Hi, I'd like to add a miniature hydraulic rotary actuator to the range: 270 degrees of swing, with a shaft end on both faces. It's for the small firms that build 1/14 scale cranes and excavators and fit our hydraulics into their own models. They buy our cylinders, but we have nothing that turns a clamshell bucket. Plan on 400 a year. It should cost us no more than 90 euros each to make, with any tooling paid off in the first year.

Their pumps run at 2 MPa, the relief valve opens at 3 MPa, and there's 26 ml a minute for this function. On that I want 0.36 N m at 2 MPa, 0.54 N m at 3 MPa and 90 degrees a second, both ways. A loaded bucket of 1 kg hangs on the output end. The oil is mineral. Nothing may drip outside at 3 MPa. If it creeps slowly under load with the valve closed, that's fine.

It bolts to a 3 mm bracket plate with a 9 mm centring hole and three tapped M3 holes, 120 degrees apart on a 24 mm circle; the screws go in from the actuator's far side. The output comes through the plate, and the other end turns a potentiometer. Both take 4 mm hubs with a set screw, so leave at least 6 mm of free shaft at each end. The hoses have M3 nipples. They come in on the face away from the bracket, opposite each other on that same 24 mm circle. Keep it within 32 mm across, 38 mm over the shaft tips and 40 g, because these booms are slim.

# The design

**The supply fixes the chamber from both sides**

At 90 degrees a second (1.57 rad/s), 26 ml a minute allows a displacement of at most 276 mm³ per radian. Torque sets the lower limit. For 0.36 N m at 2 MPa I allow about 0.16 N m of friction, so I need 0.52 N m in theory, or about 260 mm³ per radian. The window is narrow.

The bracket limits the diameter. M3 clearance holes of 3.2 mm on a 24 mm circle reach in to a radius of 10.4 mm, and the pressure chamber has to stay inside that. The load cases are 3 MPa on one side of the chamber with the other side drained, the shaft held against a stop at 3 MPa, and 10 N on the output end.

**One vane, because the others don't fit or don't turn far enough**

A rack and pinion needs a pinion of about 6 mm pitch diameter to keep a root outside a 4 mm shaft. For 270 degrees the rack then moves 14.1 mm. Toothed length plus travel comes to 28.3 mm, which leaves 3.7 mm of the 32 mm for two sealed pistons and two end caps.

Two vanes would balance the side load on the shaft. But one vane and its fixed barrier take 90 degrees of the circle, so two sets leave only 90 degrees of swing. That leaves a single vane and a single barrier, and the bearings must take the side load.

**A 17.2 mm bore inside the bolt circle**

With a bore of 17.2 mm, a hub of 8 mm and a length of 9.2 mm, the displacement is 9.2 × (17.2² − 8²) / 8 = 267 mm³ per radian. That gives 0.533 N m at 2 MPa and takes 25.1 ml a minute at full speed.

The housing is two halves that close face to face. If the chamber were bored straight into them, the vane's seal would sweep across the seam. A phosphor bronze liner bridges the seam instead, centres the halves and gives the seal an unbroken bore. It leaves 0.5 mm of wall to the bolt holes, and 0.28 mm at the seat's lead-in. The screws pass through the port half with clearance and carry no shear.

The halves hold about 6 cm³ of metal: 16 g in aluminium 6061-T6 but 48 g in steel, which alone breaks the mass limit.

**Oil from the ports to the barrier**

The hoses arrive 90 degrees away from the barrier, but oil must enter beside its flanks. Cross drillings from the rim would need plugs, each a new way to leak outside. Instead, each port opens through a window into a channel 1.5 mm wide and 0.8 mm deep in the liner's outside, and ends at a 1.2 mm hole beside the flank. The liner's press fit in the port half closes the channels. At 26 ml a minute the oil moves at about 0.36 m/s.

**The side load of a single vane**

With the vane opposite the barrier, oil pushes the rotor sideways over a width of 12.6 mm: 3 × 9.2 × 12.6 = 348 N, or 174 N per bearing. The bucket adds up to 16 N on the output side. A 4 × 7 mm ball bearing has a static rating of only about 100 N. Sintered bronze bushes, 4.5 mm in bore with 2.65 mm of full bearing length, see 16 MPa and run in the oil. Makers allow such bushes only about 10 to 14 MPa in motion, so before release they must give way to solid bronze with an oil groove and a cross hole to the back of the hub's washer, which the pores feed now, or the maker must confirm the load.

They cost torque. At 2 MPa and a friction of 0.15 they take 232 × 0.15 × 2.25 = 78 N mm. I estimate up to 65 N mm for the rubber seals and 20 N mm for the hub's washers, which leaves about 0.37 N m in mid-swing.

**Sealing round a square vane**

The vane has three free edges, so a moulded U of nitrile, which suits mineral oil, lies in a groove round them. It is squeezed only 0.2 mm to save torque. The barrier has a closed loop, squeezed 0.17 mm, against hub, bore and floors. At each hub end a PTFE washer, pressed on by an O-ring, closes the path round the shaft. Standard O-rings keep the oil in at both shaft exits and on both sides of the seam.

The liner's ends seal metal to metal. The liner is 0.005 to 0.015 mm longer than its two seats and is nipped between them. Plain halves are graded by seat depth and picked to suit, which is cheaper than grinding every piece closer.

**Barrier, stops and shaft**

The barrier is aluminium on two 2 mm pins. At 3 MPa the oil pushes it with 3 × 9.2 × 4.6 = 127 N, so each pin sees about 20 MPa of shear even if one end carries it all. The stops are two pads, 2.4 by 0.7 mm, one on each flank. The rest of the flank stands back by at least 0.1 mm, so that oil reaches a resting vane. At 0.8 N m a pad sees about 75 MPa.

Shaft, hub and vane are one piece of hardened and tempered 420 stainless steel. At 0.8 N m the output flat is the weakest section. Counting only the 3.48 mm circle that fits beside it, the shear is 96 MPa.

**Made from bar at 400 a year**

Two die-casting tools at, say, 6,000 euros each would add 30 euros to every first-year unit, and the seats would still need turning. So the halves are turned from bar, then drilled and tapped, and the port half is also milled. Liner, shaft, bushes and washers are also turned, and the barrier, liner and shaft are milled. Only the two special seals need moulds. The six O-rings, two pins and three M3 x 12 screws are bought.

**Assembly and service**

1. Each half takes its shaft O-ring, bush and hub O-ring from the chamber side.
2. The liner, with its two O-rings, is pressed into the port half, and the pins follow.
3. The barrier slides over the pins with its seal on, then the rotor goes in with its seal and washers.
4. The matching plain half goes on, and three screws close the seam from the port side.

At 0.6 N m the screws pull about 1 kN each, 3 kN in all, against at most 3 × 308 = 0.92 kN of oil force. The liner's nip also needs force: between rigid halves, 0.01 mm would take about 6 kN. Whether the seam closes has to be worked out with the halves' give, and the nip cut if it doesn't. For service, once the actuator is off its bracket, the same three screws open the chamber. The plain half must stay with its liner.

**Check against the brief**

- Swing, 270 degrees: met, from stop to stop.
- Torque, 0.36 and 0.54 N m: to be tested in mid-swing, where at most 0.01 N m is to spare at 2 MPa, and for breakaway at both stops. If it falls short, the rubber seals need less squeeze. While the vane rests on a stop, the contact masks part of the oil's effect. Flanks cut back only beside the pads, and only outside a radius of 5.8 mm, would mask up to a third. After 0.12 to 0.15 N m of friction, that would leave about 0.23 N m at 2 MPa and 0.39 N m at 3 MPa until the vane lifts. With 0.13 N m of friction at 2 MPa, the contact may mask only 0.533 − 0.36 − 0.13 = 0.04 N m, or 8%. Each pad masks half of that: 2.4 × (6.7² − 6²) / 2 = 10.7 of 267 mm³ per radian, or 4%. That leaves 0.533 × 0.96 − 0.13 = 0.38 N m at 2 MPa and 0.8 × 0.96 − 0.15 = 0.62 N m at 3 MPa, which keeps 0.02 N m in hand at 2 MPa should the friction be higher. Breakaway from both stops, and the small pads for dents, have to be tested.
- Speed, 90 degrees a second: to be tested. Only 0.9 ml a minute is left for internal leaks.
- 1 kg on the output: met in the shaft, for a weight that acts at the middle of the flat. Sideways, it bends the shaft with about 7 MPa where it leaves the bush, against some 600 MPa at yield; the bush's own load stays open, as above. Hung in line with the shaft, it puts 10 / 5.8 = 1.7 MPa on a bush's end face. The buyer has to say how far out the bucket's centre lies.
- No drips at 3 MPa: to be tested, for a minute in each direction on every unit.
- Creep with the valve closed: accepted by the brief, so there is no brake. The liner's ends may pass about 0.2 ml a minute at 3 MPa, an estimate to be tested. That is 43 degrees a minute; the buyer has to say whether it's slow enough.
- Hubs and hoses: met, with M3 ports threaded 4 mm deep, and 7.0 and 7.3 mm of free shaft.
- Bracket: met. The bolt pattern matches, M3 x 16 screws reach through from the port side, and the spigot, 8.97 mm across and 3 mm high, enters the 9 mm hole with 0.02 to 0.04 mm to spare. A 0.2 mm fillet at the spigot's foot would need a small chamfer on the hole. The brief promises no such chamfer, so a relief in the plain half's face, 0.8 mm wide and 0.2 mm deep, takes the fillet's place.
- Size: met, 29.5 mm across, since the screw heads stand 0.25 mm out of the 29 mm rim, and 34 mm over the tips.
- Mass, 40 g: met by estimate, 30 to 35 g.
- Cost, 90 euros: not costed. Bar stock, standard O-rings and graded halves serve it; the two seal moulds and the close lengths work against it. Quotes for pieces, moulds and assembly have to settle it.

design.py (build123d, millimetres) builds the pieces and their assembly, and ends with product, the parts list, where each made piece names the folder of its shop programs. Its other words: bodies: what moves as one, the first standing still; joins: how the copies of a body hold; joints: a tree, each at 0 in the pose drawn; stops: copies that meet at the end of a range; order: each copy with the way it comes from, and how far; show: about six seconds of the product at work; stands: false if it is held, hung or bolted down; mounted: what a wall, door or bench holds; yearly: how many are made in a year; spec: the ratings, loads, sizes and flows of such a product; drives: what moves each axis; tools: tool points with their payload; tolerances: datums, sizes and fits that matter, by piece.

FILE: design.py
"""Miniature hydraulic rotary actuator for 1/14 models: one vane, 270 degrees, a shaft end on both faces."""

import math

from build123d import *


# Housing
BODY_D = 29
PORT_HALF_L = 9.5
PLAIN_HALF_L = 6.2  # the halves close face to face, and the seam bears the housing screws and the mounting screws
BOSS_D = 8.97  # enters the bracket's 9 mm hole with 0.02 to 0.04 to spare
PORT_BOSS_H = 1
PLAIN_BOSS_H = 3  # the centring spigot
RELIEF_W, RELIEF_DEPTH = 0.8, 0.2  # round the spigot's foot: keeps the tool's corner radius below the bracket
SHAFT_HOLE_D = 4.6
LEAD_IN = 0.3  # chamfer at the seam, at seats and on the housing screws
EDGE = 0.2  # broken edges
NICK = 0.1  # least break
TAPER = math.tan(math.radians(20))  # slope of the lead-ins that close a rubber seal

# Bolt circle: mounting holes and housing screws take turns
PCD = 24
NOTCHES = 6
MOUNT_ANGLES = (0, 120, 240)  # angles count from the middle of the barrier
SCREW_ANGLES = (60, 180, 300)
BOLT_HOLE_D = 3.2  # close clearance for M3
NOTCH_D = 6  # counterbore for an ISO 4762 M3 head, open to the rim
NOTCH_DEPTH = 3.3
LIP_R = 1.2  # round on the two lips of a notch
LIP_ANGLE = 79  # where that round's centre lies, seen from the counterbore's
M3, M3_PITCH, M3_DRILL = 3, 0.5, 2.5
DRILL_POINT = 140

# Chamber
SWING = 270
BORE_D = 17.2
HUB_D = 8
CHAMBER_L = 9.2
PORT_DEPTH = 5.3  # its share in the port half
PLAIN_DEPTH = CHAMBER_L - PORT_DEPTH
RUN_GAP = 0.1  # at the vane's tip and the barrier's nose
END_GAP = 0.1  # between each floor and the vane
SLIP = 0.03  # clearance of a piece that runs or is pushed in
BUSH_PRESS = 0.03  # interference of the bushes, a fit of H7/s7
LINER_PRESS = 0.04  # of the liner, close to H7/s6: this fit alone closes the oil channels
LENGTH_TOL = 0.015  # plus or minus, on the lengths that set the rotor's end play
SEAT_TOL = 0.01  # plus or minus, on the liner's length and the depth of its two seats

# Liner: a stator ring, nipped between the floors so that its ends seal metal on metal
LINER_D = 19.8
LINER_NIP = 0.01  # 0.005 to 0.015: plain halves are graded by depth, and picked to suit the pressed-in liner
LINER_L = CHAMBER_L + LINER_NIP
MOUTH_L = 0.7  # lead-in for the seals of vane and barrier, whose ears then fill it
SEAT_LEAD_L = 0.6  # lead-in of its seat in each half
RING_GROOVE_D, RING_GROOVE_W = 18.2, 1.3  # O-ring 18 x 1 on each side of the seam: squeezed 20%, groove filled to 76%
RING_GROOVE_Z = (3.2, 6.6)  # from the port half's floor; the press fit ends at the first

# Oil ways: from each port, behind the liner, to the nearer flank of the barrier
PORT_ANGLES = (90, -90)  # M3 x 0.5 for model hose nipples
PORT_THREAD_L = 4
PORT_DRILL_L = 7.5
CHANNEL_Z = 1.6  # from the port half's floor
CHANNEL_W = 1.5
CHANNEL_DEPTH = 0.8  # in the liner's outside
CHANNEL_END_R = 4  # run-out of the T-slot cutter
WINDOW_R = 11.3  # radius to which the window in the liner's seat cuts into its port
OIL_HOLE_D = 1.2
OIL_HOLE_ANGLE = 33

# Shaft
SHAFT_D = 4
END_D = SHAFT_D - SLIP  # ground 4 e7
SHAFT_L = 34
OUTPUT_L = 7  # beyond the spigot
TAIL_CHAMFER = 0.4
FLAT_DEPTH = 0.5
FLAT_R = 0.75  # run-out of the flats
OUTPUT_FLAT_L = 3.5
OUTPUT_FLAT_BACK = 1.3  # from the tip
TAIL_FLAT_L = 5
SHOULDER_R = 0.2
HUB_L = CHAMBER_L - 2 * END_GAP
COLLAR_D, COLLAR_L = 5.6, 0.6  # at each end of the hub: centres the hub washer, and bears end thrust on the bush
BEARING_BORE = 4.5
JOURNAL_D = BEARING_BORE - SLIP  # thicker than the shaft's ends, so that tips and flats pass the O-rings untouched
JOURNAL_L = 4
CONE_L = 0.7  # 20 degree lead-in from each end up to its journal, inside the boss
COLLAR_END = HUB_L / 2 + COLLAR_L  # lengths along the shaft count from the middle of the hub
JOURNAL_END = COLLAR_END + JOURNAL_L
OUTPUT_TIP = CHAMBER_L / 2 + PLAIN_HALF_L - PLAIN_DEPTH + PLAIN_BOSS_H + OUTPUT_L
TAIL_TIP = OUTPUT_TIP - SHAFT_L

# Vane and barrier
VANE_T = 3
VANE_R = BORE_D / 2 - RUN_GAP
VANE_ROOT_R = 1.6
STOP_ANGLE = (360 - SWING) / 2  # where the vane stands on either stop
BARRIER_ANGLE = 60
BARRIER_L = CHAMBER_L - END_GAP
BARRIER_IN_R = HUB_D / 2 + RUN_GAP
BARRIER_OUT_R = BORE_D / 2 - RUN_GAP / 2
BARRIER_NOSE_R = 1.7  # clears the vane's root
PAD_W = 2.4  # the stop in the middle of each flank; all round it, oil gets behind the vane
PAD_X = (6, 6.7)  # where it starts and ends along a resting vane, short of the vane's seal groove
PAD_H = 0.1  # its least height over the rest of the flank
PIN_D, PIN_L, PIN_L_TOL = 2, 12, 0.5  # ISO 2338
PIN_CIRCLE_R = 7
PIN_ANGLES = (18, -18)
PIN_PRESS_D, PIN_PRESS_DEPTH = 1.98, 1.7  # reamed in the port half; a sleeve on the press sets the pins' height over the floor
PIN_REAM_DEPTH = PIN_PRESS_DEPTH + PIN_L_TOL  # takes the longest pin
PIN_HOLE_D = 2.02  # reamed in the barrier
PIN_SEAT_D, PIN_SEAT_DEPTH = 2.05, 1.35  # in the plain half: the pins end 0.25 short, and don't hold the seam open

# Moulded seals of vane and barrier, drawn free; their grooves are filled to 80%
SEAL_T = 1
SEAL_LIP_R = 0.35  # on both sides of a flat crown
GROOVE_W = 1.4
VANE_SEAL_H, VANE_SQUEEZE = 1.9, 0.2  # 10.5%, for low drag
VANE_GROOVE = VANE_SEAL_H - VANE_SQUEEZE  # depth, from the faces that the seal bears on
GROOVE_RUN_OUT_R = 3.25  # the slitting cutter's radius
GROOVE_RUN_OUT_X = 6.1  # where it stops, clear of the collar
PLUG_X, PLUG_L = 3.6, 0.6  # the vane seal's legs end in plugs that fill the groove and lap the hub washers
PLUG_SQUEEZE = 0.12
BARRIER_SEAL_H, BARRIER_SQUEEZE = 1.1, 0.17  # 15.5%; the slim loop stretches 41% over a wing of the barrier
BARRIER_GROOVE = BARRIER_SEAL_H - BARRIER_SQUEEZE
LOOP_CORNER_R = 0.5  # inside the loop, and on the floor of its groove

# O-rings
CORD = 1
HOUSING_RING_BORE = 18
HUB_RING_ROOM = 0.8  # O-ring 6 x 1, squeezed 20%: it presses the hub washer on the hub with about 15 N, and takes up wear
SHAFT_GROOVE_D, SHAFT_GROOVE_W = 6.2, 1.2  # O-ring 4.5 x 1, squeezed 13.5%; its bore closes to 4.2

# What lies behind each floor of the chamber: hub washer, hub O-ring, bearing bush, shaft O-ring
WASHER_T = 1
WASHER_D = HUB_D + 0.05  # its rim seals in the seat, and slides there with 2 N
WASHER_BORE = COLLAR_D + 0.1
WASHER_LEAD, WASHER_LEAD_L = 0.25, 0.45  # 30 degree cone on its back: leads the hub past the barrier seal, and then lies in the seat
WASHER_SEAT = WASHER_T - END_GAP + HUB_RING_ROOM
BEARING_D, BEARING_SEAT = 7.5, 3.4  # seat H7
END_PLAY = 0.1  # of the collars between the bushes
BEARING_W = BEARING_SEAT - (COLLAR_L - END_GAP) - END_PLAY / 2
BEARING_PRESS_L = BEARING_SEAT - WASHER_SEAT

# Housing screws, ISO 4762
SCREW_L = 12  # tightened in turn to 0.6 N m, with thread locker
HEAD_D, HEAD_H, HEAD_EDGE = 5.5, 3, 0.4
SOCKET_AF, SOCKET_DEPTH = 2.5, 1.65
KNURL_TEETH, KNURL_DEPTH = 40, 0.1
KNURL_FROM = 0.8  # a plain band lies under the knurl

BARRIER_ROLL = 60  # from straight up, toward -y
VANE_ANGLE = 120

PAYLOAD_KG = 1  # a loaded model clamshell bucket
WORKING_MPA, PEAK_MPA = 2, 3
NM_PER_MPA = CHAMBER_L * (BORE_D**2 - HUB_D**2) / 8 / 1000  # 0.267; a whole swing takes 1.26 ml
RATED_NM, PEAK_NM = 0.36, 0.54  # of 0.533 and 0.8 N m; at 2 MPa the rubber seals take up to 0.065, the hub washers 0.02 and the bushes 0.08

UP = (Align.CENTER, Align.CENTER, Align.MIN)
DOWN = (Align.CENTER, Align.CENTER, Align.MAX)


def polar(r, angle):
    return r * math.cos(math.radians(angle)), r * math.sin(math.radians(angle))


def on_circle(r, angles, z=0):
    return [(*polar(r, angle), z) for angle in angles]


def rims(part, d, *heights):
    """The circular edges of diameter d at these heights."""
    circles = part.edges().filter_by(GeomType.CIRCLE)
    return [e for e in circles if abs(2 * e.radius - d) < 1e-4 and any(abs(e.arc_center.Z - z) < 1e-4 for z in heights)]


def drilled_hole(d, depth):
    """The room that a drill leaves, along +z, with its point."""
    point = d / 2 / math.tan(math.radians(DRILL_POINT / 2))
    with BuildPart() as hole:
        with BuildSketch(Plane.XZ):
            Polygon((0, 0), (d / 2, 0), (d / 2, depth), (0, depth + point), align=None)
        revolve(axis=Axis.Z)
    return hole.part


def half_blank(length, boss_h, depth, rim_chamfer, pin_d, pin_depth):
    """What both halves share. The face at the seam lies at z = 0, and x points at the barrier."""
    with BuildPart() as half:
        Cylinder(BODY_D / 2, length, align=UP)
        Cylinder(BOSS_D / 2, length + boss_h, align=UP)
        # seats for liner, hub washer, bush and shaft O-ring
        Cylinder(LINER_D / 2, depth, align=UP, mode=Mode.SUBTRACT)
        Cone(LINER_D / 2 + TAPER * SEAT_LEAD_L, LINER_D / 2, SEAT_LEAD_L, align=UP, mode=Mode.SUBTRACT)
        with Locations((0, 0, depth)):  # this mouth stays sharp, since a chamfer would leak round the hub; the washer has the lead-in
            Cylinder(HUB_D / 2, WASHER_SEAT, align=UP, mode=Mode.SUBTRACT)
            Cylinder(BEARING_D / 2, BEARING_SEAT, align=UP, mode=Mode.SUBTRACT)
            Cylinder(SHAFT_GROOVE_D / 2, BEARING_SEAT + SHAFT_GROOVE_W, align=UP, mode=Mode.SUBTRACT)
        with Locations((0, 0, depth + WASHER_SEAT)):
            Cone(HUB_D / 2, BEARING_D / 2, LEAD_IN, align=UP, mode=Mode.SUBTRACT)
        Hole(SHAFT_HOLE_D / 2)
        chamfer(rims(half, SHAFT_GROOVE_D, depth + BEARING_SEAT), NICK)
        chamfer(rims(half, BODY_D, 0), LEAD_IN)
        chamfer(rims(half, BODY_D, length), rim_chamfer)
        chamfer(rims(half, BOSS_D, length + boss_h), EDGE)
        # blind holes for the barrier's pins
        with Locations(*on_circle(PIN_CIRCLE_R, PIN_ANGLES, depth)):
            Cylinder(pin_d / 2, pin_depth, align=UP, mode=Mode.SUBTRACT)
        chamfer(rims(half, pin_d, depth), LEAD_IN)
    return half.part


def notch_outline():
    """A counterbore about the origin that opens toward +x between two rounded lips."""
    x, y = polar(NOTCH_D / 2 + LIP_R, LIP_ANGLE)
    with BuildSketch() as notch:
        Polygon((0, 0), (x, -y), (NOTCH_D, -y), (NOTCH_D, y), (x, y), align=None)
        with Locations((x, y), (x, -y)):
            Circle(LIP_R, mode=Mode.SUBTRACT)
        Circle(NOTCH_D / 2)
    return notch.sketch


def make_port_half():
    notch_floor = PORT_HALF_L - NOTCH_DEPTH
    notch = notch_outline()
    with BuildPart() as half:
        add(half_blank(PORT_HALF_L, PORT_BOSS_H, PORT_DEPTH, EDGE, PIN_PRESS_D, PIN_REAM_DEPTH))
        fillet(rims(half, BOSS_D, PORT_HALF_L), EDGE)
        # six notched counterbores with their bolt holes
        with BuildSketch(Plane.XY.offset(notch_floor)):
            with PolarLocations(PCD / 2, NOTCHES):
                add(notch)
        extrude(amount=NOTCH_DEPTH, mode=Mode.SUBTRACT)
        chamfer(rims(half, NOTCH_D, PORT_HALF_L) + rims(half, 2 * LIP_R, PORT_HALF_L), EDGE)
        with Locations(*on_circle(PCD / 2, MOUNT_ANGLES + SCREW_ANGLES, notch_floor)):
            CounterSinkHole(BOLT_HOLE_D / 2, BOLT_HOLE_D / 2 + EDGE, notch_floor, counter_sink_angle=90)
        # two oil ports
        with Locations(*on_circle(PCD / 2, PORT_ANGLES, PORT_HALF_L)):
            Cylinder(M3 / 2, PORT_THREAD_L, align=DOWN, mode=Mode.SUBTRACT)
            add(drilled_hole(M3_DRILL, PORT_DRILL_L), rotation=(180, 0, 0), mode=Mode.SUBTRACT)
        chamfer(rims(half, M3, PORT_HALF_L), NICK)
        # a window from each port to its channel in the liner
        with Locations(*on_circle(WINDOW_R - CHANNEL_END_R, PORT_ANGLES, PORT_DEPTH - CHANNEL_Z)):
            Cylinder(CHANNEL_END_R, CHANNEL_W, mode=Mode.SUBTRACT)
    return half.part


def make_plain_half():
    with BuildPart() as half:
        add(half_blank(PLAIN_HALF_L, PLAIN_BOSS_H, PLAIN_DEPTH, LEAD_IN, PIN_SEAT_D, PIN_SEAT_DEPTH))
        # relief round the spigot, so that the bracket lies flat
        with BuildSketch(Plane.XY.offset(PLAIN_HALF_L)):
            Circle(BOSS_D / 2 + RELIEF_W)
            Circle(BOSS_D / 2, mode=Mode.SUBTRACT)
        extrude(amount=-RELIEF_DEPTH, mode=Mode.SUBTRACT)
        # mounting holes and tapped holes run through
        with Locations(*on_circle(PCD / 2, MOUNT_ANGLES, PLAIN_HALF_L)):
            CounterSinkHole(BOLT_HOLE_D / 2, BOLT_HOLE_D / 2 + EDGE, PLAIN_HALF_L, counter_sink_angle=90)
        with Locations(*on_circle(PCD / 2, SCREW_ANGLES, PLAIN_HALF_L)):
            Hole(M3 / 2, PLAIN_HALF_L)
    return half.part


def make_liner():
    """Carries the oil channels, centres the halves, and gives the vane a bore without a seam"""
    with BuildPart() as liner:
        Cylinder((LINER_D - SLIP) / 2, LINER_L, align=UP)
        Cylinder((LINER_D + LINER_PRESS) / 2, RING_GROOVE_Z[0], align=UP)
        with BuildSketch(Plane.XZ):
            with Locations(*[(RING_GROOVE_D / 2, z) for z in RING_GROOVE_Z]):
                Rectangle(CORD, RING_GROOVE_W, align=(Align.MIN, Align.MIN))
        revolve(axis=Axis.Z, mode=Mode.SUBTRACT)
        Hole(BORE_D / 2)
        with Locations((0, 0, LINER_L)):
            Cone(BORE_D / 2, BORE_D / 2 + TAPER * MOUTH_L, MOUTH_L, align=DOWN, mode=Mode.SUBTRACT)
        chamfer(rims(liner, LINER_D + LINER_PRESS, 0) + rims(liner, LINER_D - SLIP, LINER_L), EDGE)
        # a channel from each port to its oil hole
        with BuildSketch(Plane.XY.offset(CHANNEL_Z)):
            with BuildLine(mode=Mode.PRIVATE):
                path = CenterArc((0, 0), LINER_D / 2 - CHANNEL_DEPTH + CHANNEL_END_R, OIL_HOLE_ANGLE, PORT_ANGLES[0] - OIL_HOLE_ANGLE)
            SlotArc(path, 2 * CHANNEL_END_R)
            mirror(about=Plane.XZ)
        extrude(amount=CHANNEL_W / 2, both=True, mode=Mode.SUBTRACT)
        # oil holes beyond the vane seal's travel; they also clock the liner on the press mandrel
        for angle in (OIL_HOLE_ANGLE, -OIL_HOLE_ANGLE):
            with Locations(Plane((0, 0, CHANNEL_Z), z_dir=(*polar(1, angle), 0))):
                Cylinder(OIL_HOLE_D / 2, LINER_D, align=UP, mode=Mode.SUBTRACT)
    return liner.part


def vane_core():
    """What the seal groove leaves of the vane, and the groove's run-out into the hub, in the plane of x and the axis."""
    end = CHAMBER_L / 2 - VANE_GROOVE
    with BuildSketch() as core:
        Rectangle(BORE_D / 2 - VANE_GROOVE, 2 * end, align=(Align.MIN, Align.CENTER))
        Rectangle(GROOVE_RUN_OUT_X, 2 * (end + GROOVE_RUN_OUT_R), align=(Align.MIN, Align.CENTER))
        with Locations(*[(GROOVE_RUN_OUT_X, side * (end + GROOVE_RUN_OUT_R)) for side in (1, -1)]):
            Circle(GROOVE_RUN_OUT_R, mode=Mode.SUBTRACT)
    return core.sketch


def barrier_core():
    """What the seal groove leaves of the barrier, in the plane of x and the axis."""
    with BuildSketch() as core:
        with Locations(((BORE_D + HUB_D) / 4, 0)):
            RectangleRounded((BORE_D - HUB_D) / 2 - 2 * BARRIER_GROOVE, CHAMBER_L - 2 * BARRIER_GROOVE, LOOP_CORNER_R)
    return core.sketch


def make_vane_shaft():
    """Shaft, hub and vane in one piece, about the middle of the hub; the vane points along +x."""
    core = vane_core()
    with BuildPart() as shaft:
        # hub and vane
        with BuildSketch() as rotor:
            Rectangle(BORE_D, VANE_T, align=(Align.MIN, Align.CENTER))
            Circle(VANE_R, mode=Mode.INTERSECT)
            Circle(HUB_D / 2)
            fillet([v for v in rotor.vertices() if abs(v.Y) > 1 and v.X < HUB_D / 2], VANE_ROOT_R)
        extrude(amount=HUB_L / 2, both=True)
        with BuildSketch(Plane.XZ):
            Rectangle(BORE_D / 2, CHAMBER_L, align=(Align.MIN, Align.CENTER))
            add(core, mode=Mode.SUBTRACT)
        extrude(amount=GROOVE_W / 2, both=True, mode=Mode.SUBTRACT)
        # collars, and journals with their cones
        Cylinder(COLLAR_D / 2, 2 * COLLAR_END)
        Cylinder(JOURNAL_D / 2, 2 * JOURNAL_END)
        with Locations(Plane.XY.offset(JOURNAL_END), Plane.YX.offset(JOURNAL_END)):
            Cone(JOURNAL_D / 2, END_D / 2, CONE_L, align=UP)
        fillet(rims(shaft, COLLAR_D, -HUB_L / 2, HUB_L / 2) + rims(shaft, JOURNAL_D, -COLLAR_END, COLLAR_END), SHOULDER_R)
        # both ends
        with Locations((0, 0, TAIL_TIP)):
            Cylinder(END_D / 2, SHAFT_L, align=UP)
        chamfer(rims(shaft, END_D, TAIL_TIP), TAIL_CHAMFER)
        chamfer(rims(shaft, END_D, OUTPUT_TIP), NICK)
        # flats for set screws: the tail's lies on the vane's side, the output's opposite
        flat = SHAFT_D / 2 - FLAT_DEPTH
        with BuildSketch(Plane.XZ):
            with Locations((flat, TAIL_TIP)):
                RectangleRounded(SHAFT_D, 2 * TAIL_FLAT_L, FLAT_R, align=(Align.MIN, Align.CENTER))
            with Locations((-flat, OUTPUT_TIP - OUTPUT_FLAT_BACK)):
                RectangleRounded(SHAFT_D, OUTPUT_FLAT_L, FLAT_R, align=(Align.MAX, Align.MAX))
        extrude(amount=SHAFT_D, both=True, mode=Mode.SUBTRACT)
    return shaft.part


def make_barrier():
    """The fixed wall between the two chambers, about the shaft's axis; the pads on its flanks are the stops"""
    apex = VANE_T / 2 / math.sin(math.radians(STOP_ANGLE))
    far_x, far_y = polar(BORE_D, STOP_ANGLE)
    core = barrier_core()
    with BuildPart() as barrier:
        with BuildSketch() as sector:
            Polygon((apex, 0), (apex + far_x, -far_y), (apex + far_x, far_y), align=None)
            Circle(BARRIER_OUT_R, mode=Mode.INTERSECT)
            Circle(BARRIER_IN_R, mode=Mode.SUBTRACT)
            fillet([v for v in sector.vertices() if abs(v.Y) > 1 and v.X < BARRIER_IN_R], BARRIER_NOSE_R)
        extrude(amount=BARRIER_L / 2, both=True)
        # oil recesses on both sides of each pad
        with BuildSketch(Plane.XY.offset(PAD_W / 2), Plane.XY.offset(-PAD_W / 2 - BARRIER_L)):
            Polygon((0, 0), polar(BORE_D, BARRIER_ANGLE / 2), polar(BORE_D, STOP_ANGLE), align=None)
            mirror(about=Plane.XZ)
        extrude(amount=BARRIER_L, dir=(0, 0, 1), mode=Mode.SUBTRACT)
        # shallow ones over the whole length, inside and outside of each pad
        with BuildSketch():
            for near, far in ((HUB_D / 2, PAD_X[0]), (PAD_X[1], BORE_D)):
                Polygon((near, 0), (near, -VANE_T / 2 - PAD_H), (far, -VANE_T / 2 - PAD_H), (far, 0), rotation=STOP_ANGLE, align=None)
            mirror(about=Plane.XZ)
        extrude(amount=BARRIER_L, both=True, mode=Mode.SUBTRACT)
        # seal groove all round
        with BuildSketch(Plane.XZ):
            Rectangle(BORE_D, CHAMBER_L, align=(Align.MIN, Align.CENTER))
            add(core, mode=Mode.SUBTRACT)
        extrude(amount=GROOVE_W / 2, both=True, mode=Mode.SUBTRACT)
        with Locations(*on_circle(PIN_CIRCLE_R, PIN_ANGLES, BARRIER_L / 2)):
            Hole(PIN_HOLE_D / 2)
        chamfer(rims(barrier, PIN_HOLE_D, -BARRIER_L / 2), EDGE)  # this end goes over the pins
    return barrier.part


def seal_outline(inner, squeeze):
    """The chamber's section from this radius outward, with the squeeze added; the ear on +y fills the liner's mouth."""
    tip, end, ear = BORE_D / 2 + squeeze, CHAMBER_L / 2 + squeeze, MOUTH_L + squeeze
    with BuildSketch() as outline:
        Polygon((inner, -end), (tip, -end), (tip, end - ear), (tip + TAPER * ear, end), (inner, end), align=None)
    return outline.sketch


def make_vane_seal():
    """A U with a rounded lip and a plug on each leg, lying flat; y is the shaft's axis"""
    outline, core = seal_outline(HUB_D / 2, VANE_SQUEEZE), vane_core()
    with BuildPart() as seal:
        with BuildSketch():
            add(outline)
        extrude(amount=SEAL_T / 2, both=True)
        fillet([e for e in seal.edges().filter_by(Axis.Z, reverse=True) if e.center().X > PLUG_X + PLUG_L], SEAL_LIP_R)
        with Locations((PLUG_X + PLUG_L / 2, 0, 0)):
            Box(PLUG_L, HUB_L + 2 * PLUG_SQUEEZE, GROOVE_W)
        with BuildSketch():
            add(core)
        extrude(amount=GROOVE_W, both=True, mode=Mode.SUBTRACT)
    return seal.part


def make_barrier_seal():
    """A closed loop with a rounded lip, lying flat; y is the shaft's axis"""
    outline, core = seal_outline(HUB_D / 2 - BARRIER_SQUEEZE, BARRIER_SQUEEZE), barrier_core()
    with BuildPart() as seal:
        with BuildSketch():
            add(outline)
        extrude(amount=SEAL_T / 2, both=True)
        fillet(seal.edges().filter_by(Axis.Z, reverse=True), SEAL_LIP_R)
        with BuildSketch():
            add(core)
        extrude(amount=SEAL_T, both=True, mode=Mode.SUBTRACT)
    return seal.part


def make_hub_washer():
    """Floating face seal for one end of the hub, which lies at z = 0. It bears no thrust. Oil that seeps in from
    the high side fills its bore and, through the bush's pores, its back, and presses it shut toward the low side"""
    with BuildPart() as washer:
        Cylinder(WASHER_D / 2, WASHER_T - WASHER_LEAD_L, align=UP)
        with Locations((0, 0, WASHER_T)):
            Cone(WASHER_D / 2, WASHER_D / 2 - WASHER_LEAD, WASHER_LEAD_L, align=DOWN)
        Hole(WASHER_BORE / 2)
        chamfer(rims(washer, WASHER_BORE, 0), SHOULDER_R)
    return washer.part


def make_bearing_bush():
    """Porous bronze that runs in the oil; its nose takes end thrust and holds the hub O-ring"""
    with BuildPart() as bush:
        Cylinder((BEARING_D + BUSH_PRESS) / 2, BEARING_PRESS_L, align=DOWN)
        Cylinder(COLLAR_D / 2, BEARING_W, align=DOWN)
        Hole(BEARING_BORE / 2)  # H7, sized with a mandrel once it is pressed in
        chamfer(rims(bush, BEARING_D + BUSH_PRESS, 0) + rims(bush, BEARING_BORE, -BEARING_W), EDGE)
    return bush.part


def o_ring(bore):
    with BuildPart() as ring:
        Torus((bore + CORD) / 2, CORD / 2)
    return ring.part


def make_hub_o_ring():
    return o_ring(HUB_D - 2 * CORD)


def make_shaft_o_ring():
    return o_ring(BEARING_BORE)


def make_housing_o_ring():
    return o_ring(HOUSING_RING_BORE)


def make_barrier_pin():
    with BuildPart() as pin:
        Cylinder(PIN_D / 2, PIN_L, align=UP)
        chamfer(rims(pin, PIN_D, 0, PIN_L), PIN_D / 10)
    return pin.part


def make_housing_screw():
    with BuildPart() as screw:
        Cylinder(HEAD_D / 2, HEAD_H, align=UP)
        fillet(rims(screw, HEAD_D, HEAD_H), HEAD_EDGE)
        chamfer(rims(screw, HEAD_D, 0), EDGE)
        with BuildSketch(Plane.XY.offset(KNURL_FROM)):
            with PolarLocations(HEAD_D / 2, KNURL_TEETH):
                RegularPolygon(KNURL_DEPTH, 4)
        extrude(amount=HEAD_H, mode=Mode.SUBTRACT)
        with BuildSketch(Plane.XY.offset(HEAD_H)):
            RegularPolygon(SOCKET_AF / 2, 6, major_radius=False)
        extrude(amount=-SOCKET_DEPTH, mode=Mode.SUBTRACT)
        with Locations((0, 0, HEAD_H)):
            Cone(SOCKET_AF / 2 - NICK, SOCKET_AF / 2 + LEAD_IN, LEAD_IN, align=DOWN, mode=Mode.SUBTRACT)
        Cylinder(M3 / 2, SCREW_L, align=DOWN)
        chamfer(rims(screw, M3, -SCREW_L), LEAD_IN)
    return screw.part


# Frames: z along the shaft, x toward the barrier. The port face lies at x = 0 of the product.
AXIS_Z = BODY_D / 2
SEAM = Plane((PORT_HALF_L, 0, AXIS_Z), x_dir=(0, 0, 1), z_dir=(1, 0, 0)).location * Rot(0, 0, BARRIER_ROLL)
PORT_SIDE = SEAM * Rot(180, 0, 0)
PLAIN_SIDE = SEAM
FLOORS = (PORT_SIDE * Pos(0, 0, PORT_DEPTH), PLAIN_SIDE * Pos(0, 0, PLAIN_DEPTH))
LINER = SEAM * Pos(0, 0, -PORT_DEPTH)
CHAMBER = LINER * Pos(0, 0, CHAMBER_L / 2)
ROTOR = CHAMBER * Rot(0, 0, VANE_ANGLE)
ON_EDGE = Rot(90, 0, 0)

if __name__ == "__main__":
    washer, bush, pin, screw = make_hub_washer(), make_bearing_bush(), make_barrier_pin(), make_housing_screw()
    hub_ring, shaft_ring, housing_ring = make_hub_o_ring(), make_shaft_o_ring(), make_housing_o_ring()
    assembly = Compound(children=[
        PORT_SIDE * make_port_half(),  # Port half-1
        PLAIN_SIDE * make_plain_half(),  # Plain half-1
        LINER * make_liner(),  # Liner-1
        ROTOR * make_vane_shaft(),  # Vane shaft-1
        ROTOR * ON_EDGE * make_vane_seal(),  # Vane seal-1
        CHAMBER * make_barrier(),  # Barrier-1
        CHAMBER * ON_EDGE * make_barrier_seal(),  # Barrier seal-1
        *[LINER * Pos(at) * pin for at in on_circle(PIN_CIRCLE_R, PIN_ANGLES, -PIN_PRESS_DEPTH)],  # Barrier pin
        *[floor * Pos(0, 0, -END_GAP) * washer for floor in FLOORS],  # Hub washer
        *[floor * Pos(0, 0, WASHER_SEAT - HUB_RING_ROOM / 2) * hub_ring for floor in FLOORS],  # Hub O-ring
        *[floor * Pos(0, 0, BEARING_SEAT) * bush for floor in FLOORS],  # Bearing bush
        *[floor * Pos(0, 0, BEARING_SEAT + SHAFT_GROOVE_W / 2) * shaft_ring for floor in FLOORS],  # Shaft O-ring
        *[LINER * Pos(0, 0, z + RING_GROOVE_W / 2) * housing_ring for z in RING_GROOVE_Z],  # Housing O-ring
        *[PORT_SIDE * Pos(at) * screw for at in on_circle(PCD / 2, SCREW_ANGLES, PORT_HALF_L - NOTCH_DEPTH)],  # Housing screw
    ])


def point(frame, at):
    return [round(v, 3) for v in (frame * Pos(at)).position]


def direction(frame, way):
    return point(Rot(*frame.orientation), way)


def tapped(angles, top, length):
    return [{"male": False, "d": M3, "pitch": M3_PITCH, "from": [x, y, top], "to": [x, y, top - length]} for x, y, _ in on_circle(PCD / 2, angles)]


def lengths(r, *heights, band=LENGTH_TOL):
    """Plane faces, met at this radius, that hold their distance from datum A."""
    return [{"at": [-r, 0, z], "place": band} for z in heights]


def half_tolerances(depth, *more):
    """From the chamber's floor and the liner's seat: the bush's seat with its shoulder, and the face at the seam."""
    floor, liner_seat = [-PIN_CIRCLE_R, 0, depth], [-LINER_D / 2, 0, depth / 2]
    shoulder = depth + BEARING_SEAT
    return {"datums": [floor, liner_seat], "features": [
        {"at": liner_seat, "size": "H7"},
        {"at": [-BEARING_D / 2, 0, shoulder - BEARING_PRESS_L / 2], "size": "H7"},
        *lengths(BEARING_D / 2 - EDGE, shoulder),
        *lengths(BODY_D / 2 - 2 * LEAD_IN, 0, band=SEAT_TOL),
        *more,
    ]}


def bearing_and_seal(n, way):
    """The steps that fill one half from the chamber's side."""
    return [{"put": [f"{piece}-{n}"], "from": way, "travel": 15} for piece in ("Shaft O-ring", "Bearing bush", "Hub O-ring")]


FROM_PLAIN_SIDE, FROM_PORT_SIDE = [1, 0, 0], [-1, 0, 0]
FIRST_STOP = STOP_ANGLE - VANE_ANGLE
LAST_STOP = FIRST_STOP + SWING
OUTPUT = point(ROTOR, (0, 0, OUTPUT_TIP - OUTPUT_FLAT_BACK - OUTPUT_FLAT_L / 2))
PORTS = [point(PORT_SIDE, at) for at in on_circle(PCD / 2, PORT_ANGLES, PORT_HALF_L - M3_PITCH)]
FLANKS = [point(LINER, at) for at in on_circle(PIN_CIRCLE_R, (-STOP_ANGLE, STOP_ANGLE), CHANNEL_Z)]
LINER_FIT = [-(LINER_D + LINER_PRESS) / 2, 0, CHANNEL_Z]
BUSH_FIT = [-(BEARING_D + BUSH_PRESS) / 2, 0, -BEARING_PRESS_L / 2]
LINER_END_R, THRUST_R = (LINER_D + BORE_D) / 4, (COLLAR_D + BEARING_BORE) / 4 + NICK
OIL = {"of": "hydraulic oil", "bar": 10 * WORKING_MPA}

product = {
    "name": "Hydraulic rotary actuator, 270 degrees",
    "yearly": 400,
    "pieces": {
        "Port half": {"folder": "port_half", "material": "aluminium 6061-T6", "finish": "aluminium", "threads": tapped(PORT_ANGLES, PORT_HALF_L, PORT_THREAD_L)},
        "Plain half": {"folder": "plain_half", "material": "aluminium 6061-T6", "finish": "aluminium", "threads": tapped(SCREW_ANGLES, PLAIN_HALF_L, PLAIN_HALF_L)},
        "Liner": {"folder": "liner", "material": "phosphor bronze", "finish": "bronze"},
        "Vane shaft": {"folder": "vane_shaft", "material": "stainless steel 420", "finish": "stainless steel"},  # bar bought hardened and tempered (QT800)
        "Vane seal": {"folder": "vane_seal", "material": "rubber NBR", "finish": "black rubber"},
        "Barrier": {"folder": "barrier", "material": "aluminium 6061-T6", "finish": "aluminium"},
        "Barrier seal": {"folder": "barrier_seal", "material": "rubber NBR", "finish": "black rubber"},
        "Hub washer": {"folder": "hub_washer", "material": "PTFE", "finish": "white plastic"},
        "Bearing bush": {"folder": "bearing_bush", "material": "sintered bronze", "finish": "bronze"},
        "Barrier pin": {"bought": "ISO2338 2x12"},
        "Hub O-ring": {"bought": "ORING 6x1", "material": "rubber NBR", "finish": "black rubber"},
        "Shaft O-ring": {"bought": "ORING 4.5x1", "material": "rubber NBR", "finish": "black rubber"},
        "Housing O-ring": {"bought": "ORING 18x1", "material": "rubber NBR", "finish": "black rubber"},
        "Housing screw": {"bought": "ISO4762 M3x12", "finish": "blackened steel"},
    },
    "bodies": {
        "housing": ["Port half-1", "Plain half-1"],
        "rotor": ["Vane shaft-1", "Vane seal-1"],
    },
    "joins": [
        ["Liner-1", "Port half-1", "press"],
        ["Bearing bush-1", "Port half-1", "press"],
        ["Bearing bush-2", "Plain half-1", "press"],
        ["Barrier pin-1", "Port half-1", "press"],
        ["Barrier pin-2", "Port half-1", "press"],
    ],
    "tolerances": {
        "Port half": half_tolerances(PORT_DEPTH),
        "Plain half": half_tolerances(PLAIN_DEPTH, {"at": [-BOSS_D / 2, 0, PLAIN_HALF_L + PLAIN_BOSS_H / 2], "size": "js7"}),  # the spigot
        "Liner": {"datums": [[-LINER_END_R, 0, LINER_L], LINER_FIT], "features": [{"at": LINER_FIT, "size": "js6", "ra": 0.8}, *lengths(LINER_END_R, 0, band=SEAT_TOL)]},
        "Bearing bush": {"datums": [[-THRUST_R, 0, 0], BUSH_FIT], "features": [{"at": BUSH_FIT, "size": "js7", "ra": 0.8}, *lengths(THRUST_R, -BEARING_W)]},
        "Vane shaft": {
            "datums": [[-THRUST_R, 0, -COLLAR_END], [-JOURNAL_D / 2, 0, -COLLAR_END - JOURNAL_L / 2]],
            "features": [*lengths(THRUST_R, COLLAR_END), *lengths((HUB_D + COLLAR_D) / 4, -HUB_L / 2, HUB_L / 2)],
        },
    },
    "joints": [{"name": "swing", "type": "hinge", "on": "housing", "moves": "rotor", "at": point(CHAMBER, (0, 0, 0)), "axis": [1, 0, 0], "range": [FIRST_STOP, LAST_STOP]}],
    "stops": [{"joint": "swing", "at": at, "between": ["Vane shaft-1", "Barrier-1"]} for at in (FIRST_STOP, LAST_STOP)],
    # Supply: mineral oil at 2 MPa and 26 ml/min from the model's pump and 4/3 valve, on the two M3 ports.
    # Its relief valve is set to 3 MPa at most. Centring the 4/3 valve stops the shaft, which then creeps
    # under load as oil leaks past the vane; the actuator has no brake, sensor or cable.
    "drives": [{"joint": "swing", "by": ["Barrier-1", "Vane shaft-1"], "rated": RATED_NM, "peak": PEAK_NM, "speed": 90, "brake": False}],
    "tools": [{"on": "Vane shaft-1", "at": OUTPUT, "payload_kg": PAYLOAD_KG}],
    "order": [
        {"put": ["Port half-1"]},
        *bearing_and_seal(1, FROM_PLAIN_SIDE),
        {"group": "liner", "steps": [
            {"put": ["Liner-1"]},
            {"put": ["Housing O-ring-1"], "from": FROM_PLAIN_SIDE, "travel": 8},
            {"put": ["Housing O-ring-2"], "from": FROM_PLAIN_SIDE, "travel": 8},
        ]},
        {"put": ["@liner"], "from": FROM_PLAIN_SIDE, "travel": 10},
        {"put": ["Barrier pin-1", "Barrier pin-2"], "from": FROM_PLAIN_SIDE, "travel": 15},
        # the oiled loop opens over the wedge of one wing and drops into its groove; both seals' ears point to the plain half
        {"group": "barrier", "steps": [{"put": ["Barrier-1"]}, {"put": ["Barrier seal-1"], "from": direction(CHAMBER, (0, 1, 0)), "travel": 8}]},
        {"put": ["@barrier"], "from": FROM_PLAIN_SIDE, "travel": 15},
        # grease holds the hub washers on their collars; the leading one's cone lifts the barrier seal's lip onto the hub
        {"group": "rotor", "steps": [
            {"put": ["Vane shaft-1"]},
            {"put": ["Vane seal-1"], "from": direction(ROTOR, (1, 0, 0)), "travel": 8},
            {"put": ["Hub washer-1"], "from": FROM_PORT_SIDE, "travel": 15},
            {"put": ["Hub washer-2"], "from": FROM_PLAIN_SIDE, "travel": 15},
        ]},
        {"put": ["@rotor"], "from": FROM_PLAIN_SIDE, "travel": 28},
        {"group": "cover", "steps": [{"put": ["Plain half-1"]}, *bearing_and_seal(2, FROM_PORT_SIDE)]},
        {"put": ["@cover"], "from": FROM_PLAIN_SIDE, "travel": 20},
        {"put": ["Housing screw-1", "Housing screw-2", "Housing screw-3"], "from": FROM_PORT_SIDE, "travel": 18},
    ],
    "show": [
        {"move": {"swing": FIRST_STOP}, "seconds": 1},
        {"move": {"swing": LAST_STOP}, "seconds": 3, "steady": True},
        {"move": {"swing": 0}, "seconds": 2.2},
    ],
    "stands": False,
    "mounted": ["Plain half-1"],
    "spec": {
        "size": [SHAFT_L, BODY_D, BODY_D],
        "grams": 30,
        "mates": [["Plain half-1", "PCD 24"], ["Port half-1", "M3"]],
        # each port feeds its own side of the barrier; no oil runs from port to port
        "flows": [{**OIL, "in": port, "out": flank, "open": {"swing": 0}, "bore": CHANNEL_DEPTH} for port, flank in zip(PORTS, FLANKS)],
        "loads": [
            *[{"in": copy, "bar": 10 * PEAK_MPA} for copy in ("Liner-1", "Port half-1", "Plain half-1")],
            {"joint": "swing", "newton_metres": NM_PER_MPA * PEAK_MPA},
            {"on": "Vane shaft-1", "newtons": 10 * PAYLOAD_KG, "way": [0, 0, -1], "at": OUTPUT},
        ],
    },
}
